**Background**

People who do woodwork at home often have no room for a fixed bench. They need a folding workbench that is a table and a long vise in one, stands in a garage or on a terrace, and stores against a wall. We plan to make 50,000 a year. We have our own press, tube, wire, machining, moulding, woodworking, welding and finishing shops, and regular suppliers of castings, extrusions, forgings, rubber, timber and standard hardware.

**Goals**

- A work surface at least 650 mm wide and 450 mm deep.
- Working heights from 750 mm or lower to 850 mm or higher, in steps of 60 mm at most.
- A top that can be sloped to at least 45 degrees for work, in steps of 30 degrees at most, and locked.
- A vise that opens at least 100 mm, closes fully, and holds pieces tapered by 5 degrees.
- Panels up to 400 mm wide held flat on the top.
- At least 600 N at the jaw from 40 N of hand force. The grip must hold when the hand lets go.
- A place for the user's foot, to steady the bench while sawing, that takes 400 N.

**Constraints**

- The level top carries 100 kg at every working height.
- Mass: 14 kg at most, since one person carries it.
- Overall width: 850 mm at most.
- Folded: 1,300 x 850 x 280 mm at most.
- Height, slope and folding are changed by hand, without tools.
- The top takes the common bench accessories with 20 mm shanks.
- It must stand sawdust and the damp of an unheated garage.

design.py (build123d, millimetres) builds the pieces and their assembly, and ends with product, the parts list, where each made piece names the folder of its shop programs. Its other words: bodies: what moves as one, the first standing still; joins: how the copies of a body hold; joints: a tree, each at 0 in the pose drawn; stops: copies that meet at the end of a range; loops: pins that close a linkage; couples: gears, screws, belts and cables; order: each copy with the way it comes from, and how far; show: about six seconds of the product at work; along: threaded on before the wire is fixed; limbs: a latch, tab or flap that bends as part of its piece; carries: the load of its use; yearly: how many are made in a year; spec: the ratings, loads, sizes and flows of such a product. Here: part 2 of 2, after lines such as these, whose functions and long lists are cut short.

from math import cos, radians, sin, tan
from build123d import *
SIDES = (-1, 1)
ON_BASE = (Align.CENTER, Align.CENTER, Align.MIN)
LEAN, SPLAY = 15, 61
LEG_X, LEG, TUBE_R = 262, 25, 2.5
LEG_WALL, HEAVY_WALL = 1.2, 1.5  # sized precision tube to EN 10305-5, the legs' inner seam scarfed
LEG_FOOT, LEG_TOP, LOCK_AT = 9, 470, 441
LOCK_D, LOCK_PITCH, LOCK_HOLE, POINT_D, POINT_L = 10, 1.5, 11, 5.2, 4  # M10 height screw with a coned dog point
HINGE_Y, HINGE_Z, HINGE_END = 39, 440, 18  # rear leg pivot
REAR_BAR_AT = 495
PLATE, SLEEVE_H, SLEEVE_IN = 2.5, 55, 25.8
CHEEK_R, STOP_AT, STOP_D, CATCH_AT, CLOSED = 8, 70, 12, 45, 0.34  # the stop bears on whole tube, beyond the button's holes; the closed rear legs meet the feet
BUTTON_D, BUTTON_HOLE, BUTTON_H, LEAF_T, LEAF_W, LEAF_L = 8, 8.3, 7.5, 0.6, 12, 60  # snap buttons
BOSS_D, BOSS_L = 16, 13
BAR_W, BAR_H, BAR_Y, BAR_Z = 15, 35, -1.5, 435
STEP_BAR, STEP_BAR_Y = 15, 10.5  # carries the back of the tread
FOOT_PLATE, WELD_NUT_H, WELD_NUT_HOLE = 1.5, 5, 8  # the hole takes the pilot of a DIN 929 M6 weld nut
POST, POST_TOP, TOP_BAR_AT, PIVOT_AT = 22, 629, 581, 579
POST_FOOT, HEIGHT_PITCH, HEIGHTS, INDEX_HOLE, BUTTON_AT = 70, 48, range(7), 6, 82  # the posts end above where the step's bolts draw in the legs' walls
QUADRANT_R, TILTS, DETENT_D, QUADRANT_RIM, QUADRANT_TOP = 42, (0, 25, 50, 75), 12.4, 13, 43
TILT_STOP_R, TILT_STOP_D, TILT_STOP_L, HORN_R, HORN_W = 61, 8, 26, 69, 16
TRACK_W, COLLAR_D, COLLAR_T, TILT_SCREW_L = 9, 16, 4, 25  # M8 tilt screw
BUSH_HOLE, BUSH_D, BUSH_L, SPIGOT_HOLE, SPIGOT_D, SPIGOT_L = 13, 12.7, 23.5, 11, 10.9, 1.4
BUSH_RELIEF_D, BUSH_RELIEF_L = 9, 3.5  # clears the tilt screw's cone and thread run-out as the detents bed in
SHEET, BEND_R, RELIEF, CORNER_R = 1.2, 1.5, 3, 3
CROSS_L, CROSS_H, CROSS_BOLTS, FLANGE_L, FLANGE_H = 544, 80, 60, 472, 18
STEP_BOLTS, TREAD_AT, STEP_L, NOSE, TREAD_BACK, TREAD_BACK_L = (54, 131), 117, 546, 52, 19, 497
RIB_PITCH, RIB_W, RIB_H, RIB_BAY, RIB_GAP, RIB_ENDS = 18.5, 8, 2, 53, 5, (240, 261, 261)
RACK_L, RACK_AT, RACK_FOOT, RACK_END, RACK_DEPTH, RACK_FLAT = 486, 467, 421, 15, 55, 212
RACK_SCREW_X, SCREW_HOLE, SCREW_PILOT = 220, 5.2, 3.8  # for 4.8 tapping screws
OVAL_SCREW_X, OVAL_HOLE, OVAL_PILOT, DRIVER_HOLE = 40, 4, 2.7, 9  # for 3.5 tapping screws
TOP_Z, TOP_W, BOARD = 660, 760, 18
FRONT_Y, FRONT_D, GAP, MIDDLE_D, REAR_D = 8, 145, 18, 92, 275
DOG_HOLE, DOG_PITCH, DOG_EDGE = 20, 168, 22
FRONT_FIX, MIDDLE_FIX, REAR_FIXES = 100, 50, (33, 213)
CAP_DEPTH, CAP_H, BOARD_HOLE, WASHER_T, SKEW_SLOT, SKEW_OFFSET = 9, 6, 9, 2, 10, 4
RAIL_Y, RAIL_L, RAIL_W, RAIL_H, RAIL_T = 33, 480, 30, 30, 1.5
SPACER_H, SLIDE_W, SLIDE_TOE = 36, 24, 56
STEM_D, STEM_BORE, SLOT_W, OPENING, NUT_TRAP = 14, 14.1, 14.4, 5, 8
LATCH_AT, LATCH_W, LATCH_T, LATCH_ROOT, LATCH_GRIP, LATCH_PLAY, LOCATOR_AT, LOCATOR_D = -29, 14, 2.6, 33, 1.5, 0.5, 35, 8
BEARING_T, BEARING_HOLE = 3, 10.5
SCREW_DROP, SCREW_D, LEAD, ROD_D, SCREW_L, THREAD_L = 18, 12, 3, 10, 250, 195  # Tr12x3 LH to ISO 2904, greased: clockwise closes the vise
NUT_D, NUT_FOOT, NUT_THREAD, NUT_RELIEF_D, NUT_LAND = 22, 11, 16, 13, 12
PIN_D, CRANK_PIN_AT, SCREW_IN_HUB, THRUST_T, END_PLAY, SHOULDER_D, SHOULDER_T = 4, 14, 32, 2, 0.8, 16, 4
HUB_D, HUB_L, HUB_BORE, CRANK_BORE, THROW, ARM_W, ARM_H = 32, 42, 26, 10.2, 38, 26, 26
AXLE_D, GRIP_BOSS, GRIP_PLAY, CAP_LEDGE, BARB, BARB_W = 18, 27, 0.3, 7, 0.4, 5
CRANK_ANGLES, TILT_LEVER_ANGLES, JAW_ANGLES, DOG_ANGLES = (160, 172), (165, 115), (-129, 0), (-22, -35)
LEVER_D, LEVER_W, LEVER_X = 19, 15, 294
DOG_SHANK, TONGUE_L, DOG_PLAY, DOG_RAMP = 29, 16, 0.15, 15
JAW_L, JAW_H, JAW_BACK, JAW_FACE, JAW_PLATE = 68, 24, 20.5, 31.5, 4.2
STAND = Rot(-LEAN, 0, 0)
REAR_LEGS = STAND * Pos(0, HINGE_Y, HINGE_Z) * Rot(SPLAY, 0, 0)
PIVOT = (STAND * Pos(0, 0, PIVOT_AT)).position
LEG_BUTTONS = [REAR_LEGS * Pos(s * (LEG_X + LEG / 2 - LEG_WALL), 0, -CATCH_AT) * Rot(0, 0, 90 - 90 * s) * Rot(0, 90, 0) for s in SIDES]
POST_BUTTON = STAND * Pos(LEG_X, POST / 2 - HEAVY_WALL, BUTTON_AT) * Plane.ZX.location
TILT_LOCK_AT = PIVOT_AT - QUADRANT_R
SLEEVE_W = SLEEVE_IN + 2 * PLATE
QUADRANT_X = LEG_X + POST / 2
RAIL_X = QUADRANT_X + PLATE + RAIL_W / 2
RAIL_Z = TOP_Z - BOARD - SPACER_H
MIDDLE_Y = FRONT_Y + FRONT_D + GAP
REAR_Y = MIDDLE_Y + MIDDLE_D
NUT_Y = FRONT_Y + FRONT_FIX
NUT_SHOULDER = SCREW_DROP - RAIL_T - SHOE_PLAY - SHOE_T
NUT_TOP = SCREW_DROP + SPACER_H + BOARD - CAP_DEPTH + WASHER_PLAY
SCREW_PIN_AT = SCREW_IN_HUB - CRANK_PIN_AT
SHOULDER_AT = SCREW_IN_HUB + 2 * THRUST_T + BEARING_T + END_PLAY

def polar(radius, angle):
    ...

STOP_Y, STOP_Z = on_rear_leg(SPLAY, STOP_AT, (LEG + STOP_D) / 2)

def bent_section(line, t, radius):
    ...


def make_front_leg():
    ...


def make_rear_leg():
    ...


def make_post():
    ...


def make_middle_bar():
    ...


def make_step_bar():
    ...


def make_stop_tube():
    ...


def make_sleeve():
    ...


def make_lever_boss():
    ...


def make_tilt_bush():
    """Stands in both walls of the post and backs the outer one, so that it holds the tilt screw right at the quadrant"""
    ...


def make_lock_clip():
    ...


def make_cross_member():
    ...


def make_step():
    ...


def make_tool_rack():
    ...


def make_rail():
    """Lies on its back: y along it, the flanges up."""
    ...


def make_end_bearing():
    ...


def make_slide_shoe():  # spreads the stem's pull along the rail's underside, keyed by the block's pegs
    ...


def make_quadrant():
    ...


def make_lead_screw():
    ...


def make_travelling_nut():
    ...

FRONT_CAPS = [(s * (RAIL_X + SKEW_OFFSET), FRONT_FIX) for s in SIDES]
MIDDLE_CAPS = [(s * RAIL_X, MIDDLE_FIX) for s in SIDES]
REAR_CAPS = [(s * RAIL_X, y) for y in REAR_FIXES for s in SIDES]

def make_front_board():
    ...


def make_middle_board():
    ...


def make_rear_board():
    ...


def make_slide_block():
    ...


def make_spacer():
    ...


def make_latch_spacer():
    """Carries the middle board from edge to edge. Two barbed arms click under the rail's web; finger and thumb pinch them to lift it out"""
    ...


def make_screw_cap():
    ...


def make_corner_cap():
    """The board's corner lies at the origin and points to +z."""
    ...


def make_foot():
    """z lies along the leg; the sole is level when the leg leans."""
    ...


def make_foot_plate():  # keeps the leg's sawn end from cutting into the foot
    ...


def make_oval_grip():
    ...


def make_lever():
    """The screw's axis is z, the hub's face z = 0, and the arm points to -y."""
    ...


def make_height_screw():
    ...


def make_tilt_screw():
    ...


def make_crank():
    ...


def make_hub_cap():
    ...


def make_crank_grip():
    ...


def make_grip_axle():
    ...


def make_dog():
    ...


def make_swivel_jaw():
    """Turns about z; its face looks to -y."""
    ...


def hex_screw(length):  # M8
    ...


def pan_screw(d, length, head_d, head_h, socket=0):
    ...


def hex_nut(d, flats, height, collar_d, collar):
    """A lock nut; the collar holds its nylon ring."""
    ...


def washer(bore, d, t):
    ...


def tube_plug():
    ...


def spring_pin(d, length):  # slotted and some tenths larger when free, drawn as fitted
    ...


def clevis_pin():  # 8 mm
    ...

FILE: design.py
def weld_nut():  # M6
    with BuildPart() as nut:
        with BuildSketch():
            RegularPolygon(11 / 2, 6, major_radius=False)
            Circle(6 / 2, mode=Mode.SUBTRACT)
        extrude(amount=WELD_NUT_H)
    return nut.part


def snap_button():
    """Stands on its spring inside a tube, whose wall lies on z = 0."""
    with BuildPart() as button:
        Cylinder(BUTTON_D / 2, BUTTON_H, align=ON_BASE)
        fillet(edges().sort_by(Axis.Z)[-1], 3.2)
    return button.part

def button_spring(bore):
    """The V's heel presses on the tube's far wall."""
    near, far = -LEAF_T / 2, LEAF_T / 2 - bore - 0.3
    with BuildPart() as spring:
        with BuildSketch(Plane.XZ):
            add(bent_section([(-7, near), (LEAF_L, near), (5, far), (-7, far)], LEAF_T, 2))
        extrude(amount=LEAF_W / 2, both=True)
    return spring.part


if __name__ == "__main__":
    front_leg, rear_leg, post, sleeve, boss, foot = make_front_leg(), make_rear_leg(), make_post(), make_sleeve(), make_lever_boss(), make_foot()
    cross_member, rail, bearing, quadrant, lever = make_cross_member(), make_rail(), make_end_bearing(), make_quadrant(), make_lever()
    lead_screw, travelling_nut, slide_block, spacer = make_lead_screw(), make_travelling_nut(), make_slide_block(), make_spacer()
    crank, hub_cap, grip, axle = make_crank(), make_hub_cap(), make_crank_grip(), make_grip_axle()
    screw_cap, corner_cap, dog, swivel_jaw = make_screw_cap(), make_corner_cap(), make_dog(), make_swivel_jaw()
    stop_tube, shoe, foot_plate, latch_spacer = make_stop_tube(), make_slide_shoe(), make_foot_plate(), make_latch_spacer()
    height_screw, tilt_screw, tilt_bush, clip = make_height_screw(), make_tilt_screw(), make_tilt_bush(), make_lock_clip()
    frame_screw, step_screw, leg_bolt, pivot_bolt = pan_screw(6, 35, 12, 4.6), pan_screw(6, 6, 12, 4.6), hex_screw(45), hex_screw(40)
    frame_nut, lock_nut = hex_nut(6, 10, 5.2, 9.4, 1.8), hex_nut(8, 13, 6.8, 12.2, 2.4)
    pivot_washer, board_washer, thrust_washer = washer(8.4, 16, 1.6), washer(8.4, 24, WASHER_T), washer(10.5, 20, THRUST_T)

    FORWARD, BACKWARD, FLIP = Rot(90, 0, 0), Rot(-90, 0, 0), Rot(180, 0, 0)

    def outward(s, x, y, z):
        """On side s of the stand, with z pointing away from the bench."""
        return STAND * Pos(s * x, y, z) * Rot(0, 0, 90 * s) * FORWARD

    legs = [STAND * Pos(s * LEG_X, 0) for s in SIDES]
    posts = [at * Rot(0, 0, 90 - 90 * s) for at, s in zip(legs, SIDES)]
    ears = [at * Pos(0, -LEG / 2, STEP_BOLTS[1]) * FORWARD for at in legs]
    # Each bolted joint: the head's place, and the grip down to the nut.
    frame_bolts = [(at * Pos(0, -LEG / 2 - SHEET, STEP_BOLTS[0]) * FORWARD, LEG + SHEET) for at in legs]
    frame_bolts += [(REAR_LEGS * Pos(s * LEG_X, LEG / 2 + SHEET, k * CROSS_BOLTS / 2 - REAR_BAR_AT) * BACKWARD, LEG + SHEET) for k in SIDES for s in SIDES]
    frame_bolts += [(STAND * Pos(s * LEG_X, -POST / 2 - SHEET, TOP_BAR_AT + k * CROSS_BOLTS / 2) * FORWARD, POST + SHEET) for k in SIDES for s in SIDES]
    pivots = [(outward(s, LEG_X + SLEEVE_W / 2, STOP_Y, LEG_TOP + STOP_Z), SLEEVE_W) for s in SIDES]
    pivots += [(outward(s, QUADRANT_X + PLATE + 1.6, 0, PIVOT_AT), POST + PLATE + 3.2) for s in SIDES]
    height_levers = [outward(s, LEVER_X, 0, LOCK_AT) for s in SIDES]
    tilt_levers = [outward(s, QUADRANT_X + PLATE + COLLAR_T, 0, TILT_LOCK_AT) * Rot(0, 0, -s * turn) for s, turn in zip(SIDES, TILT_LEVER_ANGLES)]
    cranks = [Pos(s * RAIL_X, RAIL_Y - BEARING_T - THRUST_T, RAIL_Z - SCREW_DROP) * FORWARD * Rot(0, 0, turn) for s, turn in zip(SIDES, CRANK_ANGLES)]
    spindles = [at * Pos(0, 0, SCREW_IN_HUB) * FLIP for at in cranks]
    grips = [at * Pos(THROW, 0, ARM_H + GRIP_PLAY) for at in cranks]
    rack_face = STAND * Pos(0, BAR_Y + BAR_W / 2 + SHEET, 0)
    front, middle, rear = [Pos(0, y, TOP_Z) for y in (FRONT_Y, MIDDLE_Y, REAR_Y)]
    fixings = [middle * Pos(at) for at in MIDDLE_CAPS] + [rear * Pos(at) for at in REAR_CAPS]
    stems = [Pos(s * RAIL_X, NUT_Y, RAIL_Z - SCREW_DROP) for s in SIDES]
    jaws = [rear * Pos(s * DOG_PITCH, DOG_EDGE) for s in SIDES]
    SEAT, UNDER = Pos(0, 0, -CAP_DEPTH), Pos(0, 0, -BOARD - SPACER_H)
    tread = Pos((STAND * Pos(0, -LEG / 2, TREAD_AT)).position)
    oval_screw, rack_screw, grip_screw = pan_screw(3.5, 9.5, 6.6, 2.9), pan_screw(4.8, 9.5, 9.1, 4), pan_screw(4.2, 13, 8, 3.5)
    jaw_screw, middle_screw, rear_screw = [pan_screw(8, length, 14, 4.4, 5) for length in (16, 50, 60)]
    crank_pin, stop_pin, hinge_pin = spring_pin(PIN_D, 30), spring_pin(TILT_STOP_D, TILT_STOP_L), clevis_pin()
    plug, step_nut, button, leg_spring = tube_plug(), weld_nut(), snap_button(), button_spring(LEG - 2 * LEG_WALL)

    assembly = Compound(children=[
        *[at * front_leg for at in legs],  # Front leg
        *[STAND * Pos(s * LEG_X, 0, LEG_TOP) * sleeve for s in SIDES],  # Sleeve
        *[outward(s, LEG_X + SLEEVE_W / 2, 0, LOCK_AT) * boss for s in SIDES],  # Lever boss
        STAND * Pos(0, BAR_Y, BAR_Z) * Plane.YZ.location * make_middle_bar(),  # Middle bar-1
        STAND * Pos(0, BAR_Y - BAR_W / 2, BAR_Z) * FORWARD * make_oval_grip(),  # Oval grip-1
        Pos((rack_face * Pos(0, 0, RACK_AT)).position) * make_tool_rack(),  # Tool rack-1
        *[STAND * Pos(s * OVAL_SCREW_X, BAR_Y - BAR_W / 2 + HEAVY_WALL, BAR_Z) * BACKWARD * oval_screw for s in SIDES],  # Oval grip screw
        *[rack_face * Pos(s * RACK_SCREW_X, 0, BAR_Z) * BACKWARD * rack_screw for s in SIDES],  # Rack screw
        tread * make_step(),  # Step-1
        tread * Pos(0, STEP_BAR_Y, -SHEET - STEP_BAR / 2) * Plane.YZ.location * make_step_bar(),  # Step bar-1
        *[at * step_nut for at in ears],  # Weld nut
        *[at * Pos(0, 0, WELD_NUT_H + SHEET) * step_screw for at in ears],  # Step screw
        *[at * foot for at in legs],  # Foot
        *[at * Pos(0, 0, LEG_FOOT - FOOT_PLATE) * foot_plate for at in legs],  # Foot plate
        *[REAR_LEGS * Pos(s * LEG_X, 0) * rear_leg for s in SIDES],  # Rear leg
        REAR_LEGS * Pos(0, LEG / 2 + SHEET, -REAR_BAR_AT) * FORWARD * cross_member,  # Cross member-1
        STAND * Pos(0, -POST / 2 - SHEET, TOP_BAR_AT) * BACKWARD * cross_member,  # Cross member-2
        *[at * frame_screw for at, _ in frame_bolts],  # Frame screw
        *[at * Pos(0, 0, -length) * FLIP * frame_nut for at, length in frame_bolts],  # Frame nut
        *[at * leg_bolt for at, _ in pivots[:2]],  # Leg bolt
        *[at * Pos(0, 0, -PLATE) * FLIP * stop_tube for at, _ in pivots[:2]],  # Stop tube
        *[at * pivot_bolt for at, _ in pivots[2:]],  # Pivot bolt
        *[at * Pos(0, 0, -length) * FLIP * lock_nut for at, length in pivots],  # Pivot nut
        *[at * Pos(0, 0, z) * pivot_washer for at, length in pivots[2:] for z in (-1.6, -length)],  # Pivot washer
        *[outward(s, LEG_X - SLEEVE_W / 2, HINGE_Y, HINGE_Z) * FLIP * hinge_pin for s in SIDES],  # Hinge pin
        *[at * Pos(0, HINGE_Y, HINGE_Z) * Rot(0, 0, 90 - 90 * s) * FORWARD * clip for at, s in zip(legs, SIDES)],  # Lock clip
        *[at * button for at in LEG_BUTTONS],  # Leg button
        *[at * leg_spring for at in LEG_BUTTONS],  # Leg button spring
        *[at * post for at in posts],  # Post
        *[at * Pos(0, 0, POST_TOP) * plug for at in posts],  # Post plug
        POST_BUTTON * button,  # Post button-1
        POST_BUTTON * button_spring(POST - 2 * HEAVY_WALL),  # Post button spring-1
        *[outward(s, LEG_X + (TILT_STOP_L - POST) / 2, 0, PIVOT_AT - TILT_STOP_R) * stop_pin for s in SIDES],  # Tilt stop
        *[outward(s, QUADRANT_X - HEAVY_WALL, 0, TILT_LOCK_AT) * FLIP * tilt_bush for s in SIDES],  # Tilt bush
        *[at * lever for at in height_levers],  # Lever
        *[at * lever for at in tilt_levers],  # Tilt lever
        *[at * height_screw for at in height_levers],  # Height screw
        *[at * tilt_screw for at in tilt_levers],  # Tilt screw
        *[Pos(s * RAIL_X, RAIL_Y, RAIL_Z) * Rot(0, 180, 0) * rail for s in SIDES],  # Rail
        *[Pos(s * RAIL_X, RAIL_Y, RAIL_Z - RAIL_H / 2) * FORWARD * bearing for s in SIDES],  # End bearing
        *[Pos(s * (QUADRANT_X + PLATE / 2) - PLATE / 2, PIVOT.Y, PIVOT.Z) * Plane.YZ.location * quadrant for s in SIDES],  # Quadrant
        *[at * lead_screw for at in spindles],  # Lead screw
        *[at * Pos(0, 0, z) * thrust_washer for at in spindles for z in (SCREW_IN_HUB, SHOULDER_AT - THRUST_T)],  # Thrust washer
        *[at * Pos(0, 0, SCREW_PIN_AT) * FORWARD * crank_pin for at in spindles],  # Crank pin
        *[at * crank for at in cranks],  # Crank
        *[at * Pos(0, 0, HUB_L) * hub_cap for at in cranks],  # Hub cap
        *[at * grip for at in grips],  # Crank grip
        *[at * axle for at in grips],  # Grip axle

        *[at * Pos(0, 0, GRIP_BOSS - 2.5) * FLIP * grip_screw for at in grips],  # Grip screw
        *[at * travelling_nut for at in stems],  # Travelling nut
        *[at * Pos(0, 0, NUT_SHOULDER) * shoe for at in stems],  # Slide shoe
        *[at * Pos(0, 0, SCREW_DROP) * slide_block for at in stems],  # Slide block
        *[at * UNDER * latch_spacer for at in fixings[:2]],  # Latch spacer
        *[at * UNDER * spacer for at in fixings[2:]],  # Spacer
        front * make_front_board(),  # Front board-1
        middle * make_middle_board(),  # Middle board-1
        rear * make_rear_board(),  # Rear board-1
        *[at * board_washer for at in [at * Pos(0, 0, NUT_TOP) for at in stems] + [at * SEAT for at in fixings]],  # Board washer
        *[at * Pos(0, 0, NUT_TOP + WASHER_T) * jaw_screw for at in stems],  # Front board screw
        *[at * SEAT * Pos(0, 0, WASHER_T) * middle_screw for at in fixings[:2]],  # Middle board screw
        *[at * SEAT * Pos(0, 0, WASHER_T) * rear_screw for at in fixings[2:]],  # Rear board screw
        *[at * UNDER * Pos(0, 0, z) * FLIP * lock_nut for at, z in zip(fixings, [NUT_TRAP] * 2 + [-RAIL_T] * 4)],  # Board nut
        *[at * screw_cap for at in [front * Pos(at) for at in FRONT_CAPS] + fixings],  # Screw cap
        *[rear * Pos(s * TOP_W / 2, REAR_D, -BOARD / 2) * Rot(0, 0, -45 * s) * BACKWARD * corner_cap for s in SIDES],  # Corner cap
        *[at * Rot(0, 0, turn) * swivel_jaw for at, turn in zip(jaws, JAW_ANGLES)],  # Swivel jaw
        *[at * Pos(0, 0, JAW_PLATE) * Rot(0, 0, turn) * dog for at, turn in zip(jaws, DOG_ANGLES)],  # Dog
        front * Pos(-DOG_PITCH, FRONT_D - DOG_EDGE) * dog,  # Dog-3
    ])

BLACK, ZINC, YELLOW, DARK = "black paint", "zinc steel", "#f5b812 plastic", "#1c1d20 plastic"

MADE = {
    ("mild steel S235", BLACK): ["Front leg", "Middle bar", "Step bar", "Sleeve"],
    ("structural steel S355", BLACK): ["Rear leg", "Cross member", "Rail", "End bearing", "Quadrant"],
    ("steel DC01", BLACK): ["Step", "Tool rack"],
    ("cold-heading steel C10C", BLACK): ["Lever boss"],
    ("cold-heading steel C10C", ZINC): ["Tilt bush"],
    ("mild steel S235", ZINC): ["Lead screw", "Slide shoe", "Foot plate", "Stop tube"],
    ("structural steel S355", ZINC): ["Post"],
    ("bolt steel 23MnB4", ZINC): ["Travelling nut", "Height screw", "Tilt screw"],
    ("stainless spring steel 301", "stainless steel"): ["Lock clip"],
    ("birch plywood", BLACK): ["Front board", "Middle board", "Rear board"],  # grain lengthwise; only the face is painted, the rest is clear varnished
    ("PA6-GF30", YELLOW): ["Lever", "Tilt lever", "Crank", "Dog", "Swivel jaw"],
    ("PP", YELLOW): ["Oval grip", "Hub cap", "Crank grip", "Grip axle"],
    ("PA6-GF30", DARK): ["Spacer", "Latch spacer", "Slide block"],
    ("ABS", DARK): ["Corner cap"],
    ("TPE", DARK): ["Foot", "Screw cap"],
}
BOUGHT = {
    "Frame screw": "ISO7045 M6x35", "Frame nut": "ISO7040 M6", "Step screw": "ISO7045 M6x6", "Leg bolt": "ISO4017 M8x45", "Pivot nut": "ISO7040 M8",
    "Pivot washer": "ISO7089 M8", "Thrust washer": "NYLON M10", "Board nut": "ISO7040 M8",
    "Front board screw": "ISO7380 M8x16", "Middle board screw": "ISO7380 M8x50", "Rear board screw": "ISO7380 M8x60",
    "Oval grip screw": "TAPPING 3.5x9.5", "Rack screw": "TAPPING 4.8x9.5", "Grip screw": "TAPPING 4.2x13",
}
OTHER_BOUGHT = {
    "Board washer": "large washer ISO 7093 8.4 x 24 x 2", "Crank pin": "spring pin ISO 8752 4x30", "Tilt stop": "spring pin ISO 8752 8x26",
    "Pivot bolt": "hexagon bolt with plain shank ISO 4014 M8x40", "Hinge pin": "clevis pin ISO 2341 B 8x40, split pin hole 32 from the head",
}
pieces = {name: {"folder": name.lower().replace(" ", "_"), "material": material, "finish": finish} for (material, finish), names in MADE.items() for name in names}
pieces |= {name: {"bought": part} for name, part in BOUGHT.items()}
pieces |= {name: {"bought": part, "material": "steel", "finish": ZINC} for name, part in OTHER_BOUGHT.items()}
pieces["Post plug"] = {"bought": "soft plug for 22 x 1.5 square tube", "material": "TPE", "finish": DARK}
pieces["Weld nut"] = {"bought": "weld nut DIN 929 M6", "material": "steel", "finish": BLACK}
for name, size in (("Leg button", LEG), ("Post button", POST)):
    pieces[name] = {"bought": f"8 mm snap button clip for {size} mm tube", "material": "steel", "finish": ZINC}
    pieces[f"{name} spring"] = pieces[name] | {"material": "spring steel", "flexible": True}
for name in MADE["birch plywood", BLACK]:
    pieces[name]["inside"] = "birch plywood"
pieces["Lock clip"]["flexible"] = True
pieces["Weld nut"]["threads"] = [{"male": False, "d": 6, "pitch": 1, "from": [0, 0, 0], "to": [0, 0, WELD_NUT_H]}]
pieces["Pivot bolt"]["threads"] = [{"male": True, "d": 8, "pitch": 1.25, "from": [0, 0, -18], "to": [0, 0, -40]}]
pieces["Tilt bush"]["threads"] = [{"male": False, "d": 8, "pitch": 1.25, "from": [0, 0, BUSH_RELIEF_L - SPIGOT_L], "to": [0, 0, BUSH_L]}]
pieces["Tilt screw"]["threads"] = [{"male": True, "d": 8, "pitch": 1.25, "from": [0, 0, -COLLAR_T - TILT_SCREW_L], "to": [0, 0, -COLLAR_T - PLATE - SPIGOT_L]}]
pieces["Height screw"]["threads"] = [{"male": True, "d": LOCK_D, "pitch": LOCK_PITCH, "from": [0, 0, QUADRANT_X - LEVER_X], "to": [0, 0, -LOCK_PITCH]}]
pieces["Lever boss"]["threads"] = [{"male": False, "d": LOCK_D, "pitch": LOCK_PITCH, "from": [0, 0, 0], "to": [0, 0, BOSS_L]}]
pieces["Lead screw"]["threads"] = [{"male": True, "d": SCREW_D, "pitch": LEAD, "left": True, "from": [0, 0, SCREW_L - THREAD_L], "to": [0, 0, SCREW_L]}]
pieces["Travelling nut"]["threads"] = [{"male": False, "d": SCREW_D, "pitch": LEAD, "left": True, "from": [0, -NUT_LAND / 2, 0], "to": [0, NUT_LAND / 2, 0]}]


def copies(name, *numbers):
    return [f"{name}-{n}" for n in numbers]


def each(number, *names):
    return [f"{name}-{number}" for name in names]


def put(names, way=None, travel=60):
    return {"put": names, "from": list(way), "travel": travel} if way else {"put": names}


def pressed_in(names, inward, way):
    """A snap button goes into its tube held down, and springs out at its hole."""
    return {"put": names, "path": [list(inward * (BUTTON_H + 0.2)), list(way * 140)]}


def group(name, *steps):
    return {"group": name, "steps": list(steps)}


def on_stand(x, y, z):
    return (STAND * Pos(x, y, z)).position


UP, DOWN, FRONT, BACK = Vector(0, 0, 1), Vector(0, 0, -1), Vector(0, -1, 0), Vector(0, 1, 0)
ALONG, ACROSS, BEHIND = on_stand(0, 0, 1), on_stand(0, 1, 0), Vector(0, *polar(1, SPLAY - LEAN))
PAIR = [(1, -1, "left"), (2, 1, "right")]
TURN = 360 / LEAD
ONE_CRANK = {"left": 96, "right": 97.1}  # one crank alone, until the skewed jaw's corner meets the rear board; both together travel 110 and shut the vise
FOLDED = CLOSED - SPLAY
LOWEST = STEP_BOLTS[0] + 6 / 2 - POST_FOOT  # the posts land on the step's M6 screws
PRESSED, PINCHED = 7.2, 3.2  # how far a snap button and a latch arm bend
UNLOCKED, LIFTED = -3 * 360, 100
HEIGHT_FREE = {f"{side} height lever": UNLOCKED for _, _, side in PAIR}
TILT_FREE = {f"{side} tilt lever": UNLOCKED for _, _, side in PAIR}
CRANKS = [f"{side} crank" for _, _, side in PAIR]


def sprung(name, n, body, on, at):
    """A snap button swings on its leaf."""
    root = at * Pos(LEAF_L - 12, 0, -LEAF_T / 2) * Rot(90, 0, 0)
    return {"name": body, "type": "hinge", "on": on, "moves": body, "at": root.position, "axis": Plane(root).z_dir, "range": [0, PRESSED], "flexes": f"{name} spring-{n}"}


def latch(name, copy, x, s):
    near, far = sorted((3 * s, 10 * s))
    return {"name": name, "of": copy, "box": [[near, LATCH_AT - LATCH_W, -9], [far, LATCH_AT + LATCH_W, LATCH_ROOT]],
            "at": [x + s * (STEM_D - LATCH_T) / 2, MIDDLE_Y + MIDDLE_FIX + LATCH_AT, RAIL_Z + LATCH_ROOT], "axis": [0, s, 0], "range": [0, PINCHED]}


def tongue(n, s):
    near, far, root = *sorted((6 * s, 11 * s)), TONGUE_L - DOG_SHANK - 1
    return {"name": f"dog tongue {n}", "of": "Dog-3", "box": [[-3.2, near, -DOG_SHANK - 1], [3.2, far, root]],
            "at": [-DOG_PITCH, FRONT_Y + FRONT_D - DOG_EDGE + 8.7 * s, TOP_Z + root], "axis": [-s, 0, 0], "range": [0, 2.5]}


leg_buttons = [sprung("Leg button", n, f"{side} leg button", "rear legs", LEG_BUTTONS[n - 1]) for n, _, side in PAIR]
latches = [latch(f"{side} latch {k}", f"Latch spacer-{n}", s * RAIL_X, arm) for n, s, side in PAIR for k, arm, _ in PAIR]
bodies = {
    "stand": [],
    "rear legs": [*copies("Rear leg", 1, 2), *copies("Leg button spring", 1, 2), "Cross member-1", *copies("Frame screw", 3, 4, 5, 6), *copies("Frame nut", 3, 4, 5, 6)],
    "posts": [*[c for n in (1, 2) for c in each(n, "Post", "Post plug", "Tilt bush", "Tilt stop", "Pivot bolt")], "Post button spring-1", "Cross member-2",
              *copies("Frame screw", 7, 8, 9, 10), *copies("Frame nut", 7, 8, 9, 10), *copies("Pivot nut", 3, 4), *copies("Pivot washer", 1, 2, 3, 4)],
    "top": ["Rear board-1", *[c for n in (1, 2) for c in each(n, "Rail", "End bearing", "Quadrant", "Corner cap", "Dog")],
            *[c for n in (1, 2, 3, 4) for c in each(n, "Spacer", "Rear board screw") + each(n + 2, "Board nut") + each(n + 4, "Board washer", "Screw cap")]],
    "middle board": ["Middle board-1", *[c for n in (1, 2) for c in each(n, "Latch spacer", "Board nut", "Middle board screw") + each(n + 2, "Board washer", "Screw cap")]],
    "post button": ["Post button-1"],
    "jaw": ["Front board-1", "Dog-3", *copies("Screw cap", 1, 2)],
}
joints = [  # height and tilt lock on both sides, of which holds_by names the left
    {"name": "fold", "type": "hinge", "on": "stand", "moves": "rear legs", "at": REAR_LEGS.position, "axis": [1, 0, 0], "range": [FOLDED, 0], "lifted": True,
     "after": {joint["name"]: PRESSED for joint in leg_buttons}},
    *leg_buttons,
    # With the levers undone, the right post's button holds the top and stops it at each height, the last included. There is only one,
    # so that the other hand is free to lift. Pressed at the last height, it lets the posts out for packing.
    {"name": "height", "type": "slide", "on": "stand", "moves": "posts", "at": on_stand(0, 0, LOCK_AT), "axis": ALONG, "comes_out": True,
     "range": [LOWEST, HEIGHTS[-1] * HEIGHT_PITCH], "after": HEIGHT_FREE | {"post button": PRESSED}, "holds_by": ["Height screw-1", "Post-1"]},
    sprung("Post button", 1, "post button", "posts", POST_BUTTON),
    {"name": "tilt", "type": "hinge", "on": "posts", "moves": "top", "at": PIVOT, "axis": [1, 0, 0], "range": [0, TILTS[-1]],
     "after": {"right crank": 90} | TILT_FREE,  # at the steepest tilt, for storage, the crank arms must stand clear of the posts
     "holds_by": ["Tilt screw-1", "Quadrant-1"]},
    {"name": "middle board", "type": "slide", "on": "top", "moves": "middle board", "at": [0, MIDDLE_Y + MIDDLE_FIX, TOP_Z], "axis": UP, "range": [0, LIFTED], "comes_out": True,
     "holds_by": "hand", "after": {"right swivel": 180} | {limb["name"]: PINCHED for limb in latches}},
]
# Frame, posts and rails are MIG welded, each sleeve along its top and bottom edges on three sides; the weld nuts are projection welded.
# The lock nuts of the tilt pivots are left just free to turn, and clamp nothing.
joins = [["Dog-3", "Front board-1", "rests"], ["Post button spring-1", "Post-2", "clamp"]]
joins += [[f"Screw cap-{n}", f"{name} board-1", "press"] for n, name in enumerate(["Front"] * 2 + ["Middle"] * 2 + ["Rear"] * 4, 1)]
stops, couples = [], []
frame_steps, foot_steps, rear_steps, hinge_steps, post_steps, lever_steps, vise_steps = [], [], [], [], [], [], []
for n, s, side in PAIR:
    out, spindle = Vector(s, 0, 0), Vector(s * RAIL_X, RAIL_Y, RAIL_Z - SCREW_DROP)
    arm = Vector(polar(1, CRANK_ANGLES[n - 1])).rotate(Axis.X, 90)
    bodies |= {
        f"{side} height lever": each(n, "Lever", "Height screw"),
        f"{side} tilt lever": each(n, "Tilt lever", "Tilt screw"),
        f"{side} crank": each(n, "Lead screw", "Crank", "Hub cap", "Crank pin") + copies("Thrust washer", 2 * n - 1, 2 * n),  # the washers run loose
        f"{side} grip": each(n, "Crank grip", "Grip axle", "Grip screw"),
        f"{side} nut": each(n, "Travelling nut", "Slide shoe", "Slide block", "Board washer", "Front board screw"),
        f"{side} swivel": each(n, "Swivel jaw"),
        f"{side} leg button": each(n, "Leg button"),
    }
    joints += [
        {"name": f"{side} height lever", "type": "screw", "on": "stand", "moves": f"{side} height lever", "at": on_stand(s * LEVER_X, 0, LOCK_AT), "axis": -out,
         "pitch": LOCK_PITCH, "range": [-12 * 360, 0], "comes_out": True},
        {"name": f"{side} tilt lever", "type": "screw", "on": "posts", "moves": f"{side} tilt lever", "at": on_stand(s * QUADRANT_X, 0, TILT_LOCK_AT), "axis": -out,
         "pitch": 1.25, "range": [-TILT_SCREW_L / 1.25 * 360, 0], "comes_out": True},
        {"name": f"{side} crank", "type": "hinge", "on": "top", "moves": f"{side} crank", "at": spindle, "axis": BACK, "range": [-OPENING * TURN, ONE_CRANK[side] * TURN],
         "after": {"middle board": LIFTED}},
        {"name": f"{side} grip", "type": "hinge", "on": f"{side} crank", "moves": f"{side} grip", "at": spindle + arm * THROW, "axis": FRONT},
        {"name": f"{side} nut", "type": "slide", "on": "top", "moves": f"{side} nut", "at": [s * RAIL_X, NUT_Y, RAIL_Z], "axis": BACK, "range": [-OPENING, ONE_CRANK[side]]},
        {"name": f"{side} swivel", "type": "hinge", "on": "top", "moves": f"{side} swivel", "at": [s * DOG_PITCH, REAR_Y + DOG_EDGE, TOP_Z], "axis": UP, "holds_by": "load"},
    ]
    couples += [{"follows": f"{side} nut", "drive": f"{side} crank", "ratio": 1 / TURN, "left": True, "between": each(n, "Travelling nut", "Lead screw")}]
    stops += [{"joint": f"{side} nut", "at": -OPENING, "between": each(n, "Slide block", "Rail")},
              {"joint": f"{side} nut", "at": ONE_CRANK[side], "between": ["Front board-1", "Rear board-1"]},
              {"joint": "fold", "at": 0, "between": each(n, "Rear leg", "Stop tube")}, {"joint": "fold", "at": FOLDED, "between": each(n, "Rear leg", "Foot")},
              {"joint": "height", "at": LOWEST, "between": each(n, "Post", "Frame screw")}, {"joint": "middle board", "at": 0, "between": each(n, "Latch spacer", "Rail")},
              *[{"joint": "tilt", "at": at, "between": each(n, "Quadrant", "Tilt stop")} for at in (0, TILTS[-1])]]
    joins += [[*each(n, *pair), how] for *pair, how in [
        ("Sleeve", "Front leg", "weld"), ("Weld nut", "Front leg", "weld"), ("Lever boss", "Sleeve", "weld"), ("Tilt bush", "Post", "weld"), ("End bearing", "Rail", "weld"),
        ("Quadrant", "Rail", "weld"), ("Foot", "Front leg", "press"), ("Foot plate", "Foot", "press"), ("Post plug", "Post", "press"), ("Tilt stop", "Post", "press"),
        ("Lever", "Height screw", "overmould"), ("Tilt lever", "Tilt screw", "overmould"), ("Hub cap", "Crank", "snap"), ("Crank pin", "Lead screw", "press"),
        ("Lock clip", "Sleeve", "snap"), ("Leg button spring", "Rear leg", "clamp")]]
    joins += [["Middle bar-1", f"Sleeve-{n}", "weld"], ["Step bar-1", f"Front leg-{n}", "weld"], [f"Corner cap-{n}", "Rear board-1", "glue"], [f"Dog-{n}", "Rear board-1", "snap"]]
    frame_steps += [group(f"{side} leg", put(each(n, "Front leg")), put(each(n, "Weld nut"), -ACROSS), put(each(n, "Sleeve"), ALONG), put(each(n, "Lever boss"), out)),
                    put([f"@{side} leg"], out)]
    foot_steps += [group(f"{side} foot", put(each(n, "Foot")), put(each(n, "Foot plate"), ALONG)), put([f"@{side} foot"], -ALONG)]
    hinge_steps += [put(each(n, "Hinge pin"), -out), put(each(n, "Lock clip"), ALONG), put(each(n, "Stop tube"), ACROSS), put(each(n, "Leg bolt"), out), put(each(n, "Pivot nut"), -out, 20)]
    rear_steps += [put(each(n, "Rear leg"), -BEHIND), pressed_in(each(n, "Leg button", "Leg button spring"), -out, BEHIND.rotate(Axis.X, 90))]
    post_steps += [group(f"{side} post", put(each(n, "Post")), put(each(n, "Tilt bush"), -out), put(each(n, "Tilt stop"), out)), put([f"@{side} post"], ACROSS)]
    lever_steps += [group(f"{side} height lever", put(each(n, "Height screw")), put(each(n, "Lever"), out)), put([f"@{side} height lever"], out)]
    vise_steps += [
        group(f"{side} crank", put(each(n, "Crank")), put(each(n, "Grip axle"), BACK), put(each(n, "Crank grip"), FRONT), put(each(n, "Grip screw"), BACK, 80), put(each(n, "Hub cap"), FRONT)),
        group(f"{side} spindle", put(each(n, "Lead screw")), put([f"Thrust washer-{2 * n}"], FRONT),
              put(each(n, "Travelling nut"), BACK, 160), put(each(n, "Slide shoe"), UP)),
        group(f"{side} rail", put(each(n, "Rail")), put(each(n, "End bearing"), FRONT), put(each(n, "Quadrant"), -out),
              {"put": [f"@{side} spindle"], "path": [list(BACK * 45), list(DOWN * 100)]}, put([f"Thrust washer-{2 * n - 1}"], FRONT),
              put([f"@{side} crank"], FRONT), put(each(n, "Crank pin"), arm.rotate(Axis.Y, 90))),
        put([f"@{side} rail"], out, 100), put([f"Pivot washer-{2 * n - 1}"], out), put(each(n, "Pivot bolt"), out), put([f"Pivot washer-{2 * n}"], -out), put([f"Pivot nut-{n + 2}"], -out),
        group(f"{side} tilt lever", put(each(n, "Tilt screw")), put(each(n, "Tilt lever"), out)), put([f"@{side} tilt lever"], out),
    ]
joints += [{"name": "skew", "type": "hinge", "on": "left nut", "moves": "jaw", "at": [-RAIL_X, NUT_Y, TOP_Z], "axis": UP}]


def bolts(way, *numbers):
    return [put(copies("Frame screw", *numbers), way), put(copies("Frame nut", *numbers), -way, 15)]


order = [
    put(["Cross member-2"]), *post_steps, *bolts(-ACROSS, 7, 8, 9, 10), pressed_in(each(1, "Post button", "Post button spring"), -ACROSS, -ALONG),
    group("front frame", put(["Middle bar-1"]), *frame_steps[:2], put(["Step bar-1"], Vector(1, 0, 0)), *frame_steps[2:],
          put(["Step-1"], -ACROSS), *bolts(-ACROSS, 1, 2), put(copies("Step screw", 1, 2), -ACROSS), *foot_steps,
          put(["Oval grip-1"], -ACROSS), put(copies("Oval grip screw", 1, 2), ACROSS), put(["Tool rack-1"], ACROSS), put(copies("Rack screw", 1, 2), ACROSS)),
    group("stand", put(["Cross member-1"]), *rear_steps, *bolts(BEHIND, 3, 4, 5, 6),
          put(["@front frame"], BEHIND.rotate(Axis.X, 90), 150) | {"aside": {f"Leg button-{n}": [-s * BUTTON_H, 0, 0] for n, s, _ in PAIR}}, *hinge_steps),
    put(["@stand"], -ALONG, 450) | {"aside": {"Post button-1": -ACROSS * BUTTON_H}},
    *lever_steps, put(copies("Post plug", 1, 2), ALONG), *vise_steps,
    put(copies("Spacer", 1, 2, 3, 4) + copies("Slide block", 1, 2), UP), put(["Rear board-1", "Front board-1"], UP), put(copies("Board washer", 1, 2, 5, 6, 7, 8), UP),
    put(copies("Front board screw", 1, 2) + copies("Rear board screw", 1, 2, 3, 4), UP, 80), put(copies("Board nut", 3, 4, 5, 6), DOWN),
    put(copies("Screw cap", 1, 2, 5, 6, 7, 8), UP), put(["Corner cap-1"], Vector(-1, 1, 0).normalized()), put(["Corner cap-2"], Vector(1, 1, 0).normalized()),
    group("middle board", put(["Middle board-1"]), put(copies("Latch spacer", 1, 2), DOWN), put(copies("Board nut", 1, 2), DOWN), put(copies("Board washer", 3, 4), UP),
          put(copies("Middle board screw", 1, 2), UP), put(copies("Screw cap", 3, 4), UP)), put(["@middle board"], UP, 80),
    put(copies("Swivel jaw", 1, 2), UP), put(copies("Dog", 1, 2, 3), UP),
]

product = {
    "name": "Folding clamping workbench",
    "yearly": 50000,
    "pieces": pieces,
    "bodies": bodies,
    "joins": joins,
    "joints": joints,
    "stops": stops,
    "couples": couples,
    "limbs": latches + [tongue(n, s) for n, s, _ in PAIR],
    "loops": [{"type": "slot", "between": ["jaw", "right nut"], "at": [RAIL_X, NUT_Y, TOP_Z], "axis": UP, "along": [1, 0, 0]}],
    "order": order,
    "show": [
        {"move": dict.fromkeys(CRANKS, GAP * TURN), "seconds": 2.5, "steady": True},
        {"move": HEIGHT_FREE | TILT_FREE | {"post button": PRESSED}, "seconds": 0.8},
        {"move": {"height": 4 * HEIGHT_PITCH}, "seconds": 1},
        {"move": {"post button": 0, "tilt": TILTS[2]}, "seconds": 1},
        {"move": dict.fromkeys(HEIGHT_FREE | TILT_FREE, 0), "seconds": 0.7},
    ],
    "carries": [{"on": ["Rear board-1", "Middle board-1", "Front board-1"], "newtons": 1000}],
    "spec": {
        "size": [TOP_W, None, None],
        "grams": 14000,
        "work": [{"drive": f"{side} crank", "by": "hand", "out": f"{side} nut", "travel": OPENING + ONE_CRANK[side], "newtons": 740} for _, _, side in PAIR],
        "loads": [{"on": "Step-1", "newtons": 400, "way": DOWN, "at": on_stand(0, -LEG / 2, TREAD_AT) + FRONT * RIB_PITCH},
                  {"on": "Rear board-1", "newtons": 1000, "way": DOWN, "at": [0, REAR_Y + REAR_D / 2, TOP_Z]}],
    },
}
